We sell drills and spare parts, and our customers need a hand key for tightening and loosening a geared three-jaw drill chuck of size S10. It will be packed with new drills and also sold by itself, 300,000 a year.

1. It must fit the chuck as it stands:
   - The chuck body has radial key holes of 6.1 mm, with 6 mm of usable depth. Each mouth lies 15 mm from the chuck's axis, and its edge is lightly deburred.
   - The sleeve carries a hardened straight bevel ring gear with 32 teeth, module 1.3 at the outer end and 20 degrees pressure angle. It is cut to run with a ten-tooth pinion at a right angle. Its teeth lie between 15 and 20.8 mm from the chuck's axis and are half a pitch thick.
2. It must go in and come out freely by hand.
3. It must pass 3 N m in both directions without lasting damage. The user turns it with thumb and finger pushing opposite ways, and neither should have to push with more than 75 N.
4. It must lie in a kit pocket 60 mm long, 38 mm wide and 16 mm deep.
5. Nothing may come off it under a pull of 200 N in any direction.
6. Faces that work against the chuck must be at least 40 HRC.
7. It is used in dry workshops among chips and oily hands. It must not rust during a year in its bag indoors.
8. The maker is a cold-heading and light machining shop. Its headers fill only plain convex shapes, and its forge holds no better than 0.5 mm.

The designer's answer:

**What the chuck fixes**

The chuck settles one end of the key. I need a pilot for the 6.1 mm hole and a ten-tooth bevel pinion whose flanks all point at the chuck's axis. At the outer end, the heel, the pitch radius is 1.3 × 10 / 2 = 6.5 mm. At the toe, 15 mm from the axis, it has shrunk to 4.7 mm. The ring's teeth cover 5.8 mm, so mine do too.

At 3 N m the tooth force at mid-face is 3,000 / 5.6, about 540 N. The pilot carries the same force sideways into the chuck body, so the user needn't hold the spindle. The sloping flanks also push the key outward with 540 × tan 20° × sin 17.4°, about 59 N, which the hand must resist.

**Two fingers and 3 N m**

At 75 N a finger, thumb and finger must be at least 3,000 / 75 = 40 mm apart. I take 45 mm, which needs 67 N each. A handle 53 mm long leaves 4 mm beyond each finger's centre and fits the 60 mm pocket.

A T forged in one piece with the pinion would have nothing to come loose. But the header can't form it, and a forging held to 0.5 mm would need its pilot and pinion blank turned before any teeth are cut. So the handle is a separate round bar through a cross hole in a headed body.

The bar could be a press fit, but then hole and bar need close sizes, and the fit has to be forced into a hardened body. A loose bar needs only a drilled hole. If it were stopped by knobs at its ends, though, it could slide until nearly all of it stood on one side. That leaves no second arm to push on, and a thumb pushing 67 N about 42 mm out from the hole would bend a 3.4 mm bar to 67 × 42 / 3.86 = 730 MPa, about twice what two fingers give. I want the bar held near its middle, so its stops go close to the shank.

**The bar and its ears**

With two fingers the bar bears on opposite sides of the two mouths of the hole, about 2.5 mm from the key's axis. The lever is therefore 20 mm, and a plain 3.4 mm bar sees 67 × 20 / 3.86 = 347 MPa.

The stops are ears pinched up from the bar itself. On each side of the shank a forked punch shaves both flanks and pushes the metal up. This leaves 2.1 mm across the notches and 4.2 mm over the ears, against a 3.6 mm hole. The pinches are 2.8 mm long with centres 10 mm apart, so their inner ends stand 0.5 mm clear of the shank while the punch works. The bar slides 1.2 mm either way from the middle before two ears meet the shank.

The notches cost strength. Ignoring the ears, the notched section has a modulus of about 3.0 mm³. With the bar slid over, a notch starts right at the mouth, so the stress there is 67 × 20 / 3.0, about 450 MPa. Annealed wire would bend at about that level. I order 42CrMo4 wire already tempered to 28 to 32 HRC, with a yield I take as 800 MPa. It is still soft enough to pinch. A 3 mm bar with notches in proportion would raise the stress to about 650 MPa, which leaves too little over.

**One body, from pilot to shank**

A separate pinion on a plain spindle is tempting, because each piece is simple. But the tooth roots are only 7.2 mm across at the toe, so a 6.2 mm spindle would leave 0.5 mm of wall beneath them. Pilot, pinion, collar and shank are therefore one piece of 42CrMo4, hardened through to 45 HRC.

The pilot is 6 mm to h10, which gives 0.10 to 0.15 mm of clearance in the hole. It is 5.4 mm long, with a 0.6 mm chamfer to lead it in. Its root fillet is only 0.2 mm, so that the deburred mouth can clear it.

The teeth are 1.7 mm thick on the heel's pitch circle, where half a pitch is 2.04 mm. The 0.34 mm of slack lets the key drop into mesh. A collar 13.9 mm across and 2.1 mm thick closes the spaces at the heel and ties the tooth ends together.

For tooth strength I assume that one tooth carries everything at its tip over 4 mm of its length. That is 460 N acting 1.75 mm above a section 1.45 mm thick: 460 × 1.75 × 6 / (4 × 1.45²), about 570 MPa. I take the yield of the hardened steel as 1,250 MPa.

The 6.2 mm shank sees 16 × 3,000 / (π × 6.2³) = 64 MPa in torsion, and I estimate twice that on average at the cross hole, which leaves 1.3 mm of wall on each side. The hole's centre is 28.5 mm above the pilot's tip, about 17 mm beyond the outer end of the ring's teeth, so a finger fits behind the bar.

**Heading the blank, cutting the teeth**

Turning the body from 14 mm bar would take about 40 g of steel for a 12 g piece. At 300,000 a year I head it instead, from 8 mm spheroidised wire. The head is 1.74 wire diameters across, and the whole blank leaves the die along its axis. The header can't fill tooth spaces, so these are cut. The blank carries 0.2 mm of stock on the pilot and toe face only.

The shank stands in a collet while pilot, toe face and all ten spaces are cut in one holding. That is how I keep the teeth true to the pilot within 0.05 mm. The spaces open toward the pilot, and their roots stay at least 0.4 mm outside its fillet, so the cutter gets in from that end. The roots are round, 0.75 mm in radius at the toe, to suit a 1.5 mm cutter.

The cross hole is drilled and countersunk while the steel is soft. Then the body is hardened, tempered, tumbled, blackened and oiled. With no fit closer than 0.1 mm, nothing needs grinding.

The bar is cropped from coil, and both ends are formed in one blow with a chamfer and a slight dome. It is tumbled and blackened before fitting. There are no bought parts.

**Putting it together**

Stand the finished body in a nest, slide the plain bar through to a stop that centres it, and pinch both sides in one stroke. Then oil the key, gauge the pilot and the teeth's run-out, try it in a master chuck and bag it.

**Check against the brief**

1. Fit to the chuck: the sizes match the data given. To be tested in real S10 chucks, because a dead sharp hole mouth, or ring teeth that reach past 20.8 mm and touch the collar, would hold the key slightly off its seat. The collar is drawn level with the ring's outer end, so tooth spaces cut short would do the same; it must move out by more than their tolerance.
2. In and out by hand: clearance of at least 0.10 mm at the pilot and about 0.3 mm at the heel of the teeth. To be tested with the same samples.
3. 3 N m: the finger force is met for turning alone, at 67 N against 75 N. If the two fingers also share the 59 N that holds the key in, it isn't shown: 73 N each, but about 75 N if the teeth bear at the toe, so the bar should be longer. Bending stays below yield, at 450 MPa in the bar (about 490 MPa with that inward push) and 570 MPa in a tooth. These sums leave out repeated use and the extra stress at the notch ends, to be worked out once the buyer gives a number of tightenings. Lasting damage is still to be tested, because the bar bears on the edge of each hole mouth with 3,000 / 5 = 600 N and may dent there. Those edges are drawn sharp and need a radius.
4. Pocket: met, at 53 × 33 × 13.9 mm.
5. 200 N pull: two ears overlap the hole by roughly 0.6 mm², so about 330 MPa if they bear flat. They touch on an edge first, so this is to be tested.
6. 40 HRC: met, at 45 HRC.
7. Rust: to be tested. The pinch comes after blackening, so the pinched faces have only oil.
8. The maker's machines: met in kind, but capacity is open. The header forms no teeth, and the forge isn't used.

Some weak spots stay open. A thumb on one end alone at the full 3 N m, with the bar slid the wrong way, gives 119 × 22.8 / 3.0, about 900 MPa in a notch, and the bar will take a set. I must ask the buyer whether the key has to survive that; if so, it needs a thicker bar. With two fingers the bar starts to yield near 5.4 N m and a tooth near 6.5 N m. I want the bar to go first, but that margin is thin and needs an overload test. The user has to press the key in while turning. Cutting the teeth is slow: I estimate 2.2 minutes a body, or 11,000 spindle hours a year. That is more than a single spindle can run, so the maker must confirm enough spindles for 300,000.

design.py (build123d, millimetres) builds the pieces and their assembly, and ends with product, the parts list, where each made piece names the folder of its shop programs. Its other words: bodies: what moves as one, the first standing still; joints: a tree, each at 0 in the pose drawn; stops: copies that meet at the end of a range; order: each copy with the way it comes from, and how far; show: about six seconds of the product at work; stands: false if it is held, hung or bolted down; set: formed after fitting; spins: how it spins; yearly: how many are made in a year; spec: the ratings, loads, sizes and flows of such a product; turn: leaves its place by turning; tolerances: datums, sizes and fits that matter, by piece.

FILE: design.py
"""Drill chuck key, size S10: a one-piece body with a bevel pinion, and a captive cross bar."""
from math import atan, cos, pi, radians, sin, tan

from build123d import *


# Body, standing on the tip of its pilot
PILOT_D, PILOT_L, PILOT_CHAMFER = 6, 5.4, 0.6  # runs in the key hole of an S10 chuck, taken as 6.1
PILOT_FILLET = 0.2  # small enough for the hole's deburred mouth
COLLAR_D, COLLAR_T, COLLAR_EDGE = 13.9, 2.1, 0.3
SHANK_D, SHANK_FILLET, HEIGHT = 6.2, 0.6, 33
TOP_D, TOP_CHAMFER = 4.5, 1.3
HOLE_Z, HOLE_SINK_D = 28.5, 4.9
HOLE_D = 3.6

# Straight bevel pinion with involute flanks
TEETH = 10  # evenly spaced
SLEEVE_TEETH, PRESSURE_ANGLE = 32, 20  # the ring gear of the S10 chuck, at a right angle
MODULE, TOOTH_T = 1.3, 1.7  # at the heel, on the pitch circle: thin teeth, so that the key drops into mesh
TOOTH_L, SPACE_PHASE = 5.8, 25
TOOTH_RUNOUT = 0.05  # pitch cone to pilot, at most: both are cut in one holding
TIP_D, TIP_ANGLE, TIP_BLEND = 10.4, 25, 6  # the blank, from the toe
HEEL_Z = PILOT_L + TOOTH_L
BACK_Z = HEEL_Z + COLLAR_T
CONE_Z = PILOT_L + (COLLAR_D - TIP_D) / 2 / tan(radians(TIP_ANGLE))  # tip cone meets the rim
APEX_Z = HEEL_Z - MODULE * SLEEVE_TEETH / 2  # flanks and roots all point here, at the chuck's axis
PITCH_ROLL = tan(radians(PRESSURE_ANGLE)) * cos(atan(TEETH / SLEEVE_TEETH))  # radians, in a cut square to the axis
BASE_R = MODULE * TEETH / 2 * cos(atan(PITCH_ROLL))
HALF_SPACE = (pi - TOOTH_T / MODULE) / TEETH - PITCH_ROLL + atan(PITCH_ROLL)  # radians, on the base circle
FLANK_ROLLS = [0, 0.2, 0.4, 0.6, 0.8]  # from the base circle to beyond the tips

BAR_D, BAR_L, BAR_CHAMFER, BAR_DOME = 3.4, 53, 0.4, 0.2
PINCH_L, PINCH_PITCH, PINCH_Z, PINCH_R = 2.8, 10, -0.3, 0.6
NOTCH_SPAN, EAR_SPAN = 2.1, 4.2  # across the bar; the ears hold the notches' metal
EAR_T, EAR_R = 1.1, 0.55
BAR_SHIFT = 1.2  # from the middle until two ears meet the shank

TORQUE, FINGER_SPAN, END_PUSH = 3000, 45, 200  # N mm by hand, mm from thumb to finger, N on the ears


def flank(roll, z, stand_off=0):
    """A point of the involute at height z, on the +Y side of a space that lies along X, or so far off it in the space."""
    base, turn = BASE_R * (z - APEX_Z) / (HEEL_Z - APEX_Z), HALF_SPACE + roll
    string = base * roll + stand_off
    return base * cos(turn) + string * sin(turn), base * sin(turn) - string * cos(turn)


def tooth_space():
    """Open at the toe, widening toward the heel, and closed there by the collar."""
    with BuildPart() as space:
        for z in (PILOT_L, HEEL_Z):
            points = [flank(roll, z) for roll in FLANK_ROLLS]
            (x, y), (tip_x, tip_y) = points[0], points[-1]
            with BuildSketch(Plane.XY.offset(z)):
                with BuildLine():
                    Spline(points)
                    mirror(about=Plane.XZ)
                    ThreePointArc((x, y), (x - y, 0), (x, -y))
                    Polyline((tip_x, tip_y), (COLLAR_D, 0), (tip_x, -tip_y))
                make_face()
        loft(ruled=True)
    return space.part


def body_section(stock=0, pilot_fillet=PILOT_FILLET):
    """Half the body's section, radius along X and height along Y, with any stock on the pilot and the toe face."""
    pilot, collar, shank = PILOT_D / 2 + stock, COLLAR_D / 2, SHANK_D / 2
    toe = (TIP_D / 2 - stock * tan(radians(TIP_ANGLE)), PILOT_L - stock)
    with BuildLine() as section:
        Polyline((0, 0), (PILOT_D / 2 - PILOT_CHAMFER, 0), (pilot, PILOT_CHAMFER + stock))
        FilletPolyline((pilot, PILOT_CHAMFER + stock), (pilot, toe[1]), toe, radius=pilot_fillet)
        FilletPolyline(toe, (collar, CONE_Z), (collar, HEEL_Z), radius=TIP_BLEND)
        FilletPolyline((collar, HEEL_Z), (collar, BACK_Z), (shank + SHANK_FILLET, BACK_Z), radius=COLLAR_EDGE)
        RadiusArc((shank + SHANK_FILLET, BACK_Z), (shank, BACK_Z + SHANK_FILLET), SHANK_FILLET)
        Polyline((shank, BACK_Z + SHANK_FILLET), (shank, HEIGHT - TOP_CHAMFER), (TOP_D / 2, HEIGHT), (0, HEIGHT))
    return section.wire()


def make_body():
    section, space = body_section(), tooth_space()
    with BuildPart() as body:
        with BuildSketch(Plane.XZ):
            with BuildLine():
                add(section)
                Line((0, HEIGHT), (0, 0))
            make_face()
        revolve(axis=Axis.Z)
        with PolarLocations(0, TEETH, SPACE_PHASE):
            add(space, mode=Mode.SUBTRACT)
        with Locations(*[Plane((side * SHANK_D / 2, 0, HOLE_Z), z_dir=(side, 0, 0)) for side in (1, -1)]):
            CounterSinkHole(HOLE_D / 2, HOLE_SINK_D / 2, SHANK_D, counter_sink_angle=90)
    return body.part


def bar_blank():
    """The cross bar before it is pinched: wire with chamfered, slightly domed ends."""
    end, r = BAR_L / 2, BAR_D / 2
    with BuildPart() as blank:
        with BuildSketch():
            with BuildLine():
                side = Polyline((0, r), (end - BAR_DOME - BAR_CHAMFER, r), (end - BAR_DOME, r - BAR_CHAMFER))
                TangentArc((end, 0), side @ 1, tangent=(0, 1))
                Line((end, 0), (0, 0))
                mirror(about=Plane.YZ)
            make_face()
        revolve(axis=Axis.X)
    return blank.part


def make_cross_bar():
    """On each side of the shank a forked punch shaves both flanks and pushes the metal up into ears."""
    with BuildPart() as ears:
        with BuildSketch(Plane.XY.offset(PINCH_Z)), GridLocations(PINCH_PITCH, 0, 2, 1):
            RectangleRounded(PINCH_L, EAR_SPAN, PINCH_R)
        extrude(amount=EAR_T)
        fillet(ears.edges().group_by(Axis.Z)[-1], EAR_R)
    with BuildPart() as bar:
        add(bar_blank())
        with BuildSketch(Plane.XY.offset(PINCH_Z)), GridLocations(PINCH_PITCH, NOTCH_SPAN + BAR_D, 2, 2):
            RectangleRounded(PINCH_L, BAR_D, PINCH_R)
        extrude(amount=-BAR_D / 2, mode=Mode.SUBTRACT)
        add(ears.part)
    return bar.part


if __name__ == "__main__":
    assembly = Compound(children=[
        Location((0, 0, 0)) * make_body(),  # Body-1
        Location((BAR_SHIFT, 0, HOLE_Z)) * make_cross_bar(),  # Cross bar-1
    ])

product = {
    "name": "Drill chuck key S10",
    "yearly": 300000,
    "pieces": {
        "Body": {"folder": "body", "material": "alloy steel 42CrMo4", "condition": "heading wire +AC, spheroidised",
                 "finish": "blackened steel"},
        "Cross bar": {"folder": "cross_bar", "material": "alloy steel 42CrMo4", "condition": "wire +QT, 28 to 32 HRC",
                      "finish": "blackened steel", "set": True},
    },
    "stands": False,
    "bodies": {"key": ["Body-1"], "bar": ["Cross bar-1"]},
    "joints": [{"name": "bar", "type": "turn-slide", "on": "key", "moves": "bar", "at": [0, 0, HOLE_Z], "axis": [1, 0, 0],
                "range": {"slide": [-2 * BAR_SHIFT, 0], "turn": [-180, 180]}}],  # slides from ears to ears, and rolls all round
    "stops": [{"joint": "bar.slide", "at": end, "between": ["Cross bar-1", "Body-1"]} for end in (-2 * BAR_SHIFT, 0)],
    "order": [{"put": ["Body-1"]}, {"put": ["Cross bar-1"], "from": [1, 0, 0], "travel": BAR_L}],
    "spins": {"axis": [0, 0, 1], "at": [0, 0, 0]},
    "show": [
        {"move": {"bar.slide": -2 * BAR_SHIFT}, "seconds": 0.6},
        {"move": {"spin": -720}, "seconds": 3},
        {"move": {"spin": 0}, "seconds": 2},
        {"move": {"bar.slide": 0}, "seconds": 0.6},
    ],
    "tolerances": {"Body": {"general": "ISO 2768-mK", "datums": [[PILOT_D / 2 + 2 * PILOT_FILLET, 0, PILOT_L], [0, PILOT_D / 2, PILOT_L / 2]],
                            "features": [{"at": [0, PILOT_D / 2, PILOT_L / 2], "size": "h10"}]}},
    "spec": {
        "size": [BAR_L, COLLAR_D, HEIGHT],
        "grams": 16,
        "mates": [["Body-1", "S10 chuck key", [0, 0, PILOT_L], [0, 0, -1]]],
        "loads": [
            *[{"on": "Cross bar-1", "newtons": TORQUE / FINGER_SPAN, "way": [0, side, 0], "at": [side * FINGER_SPAN / 2, 0, HOLE_Z]} for side in (1, -1)],
            {"joint": "bar.slide", "newtons": END_PUSH},
        ],
    },
}
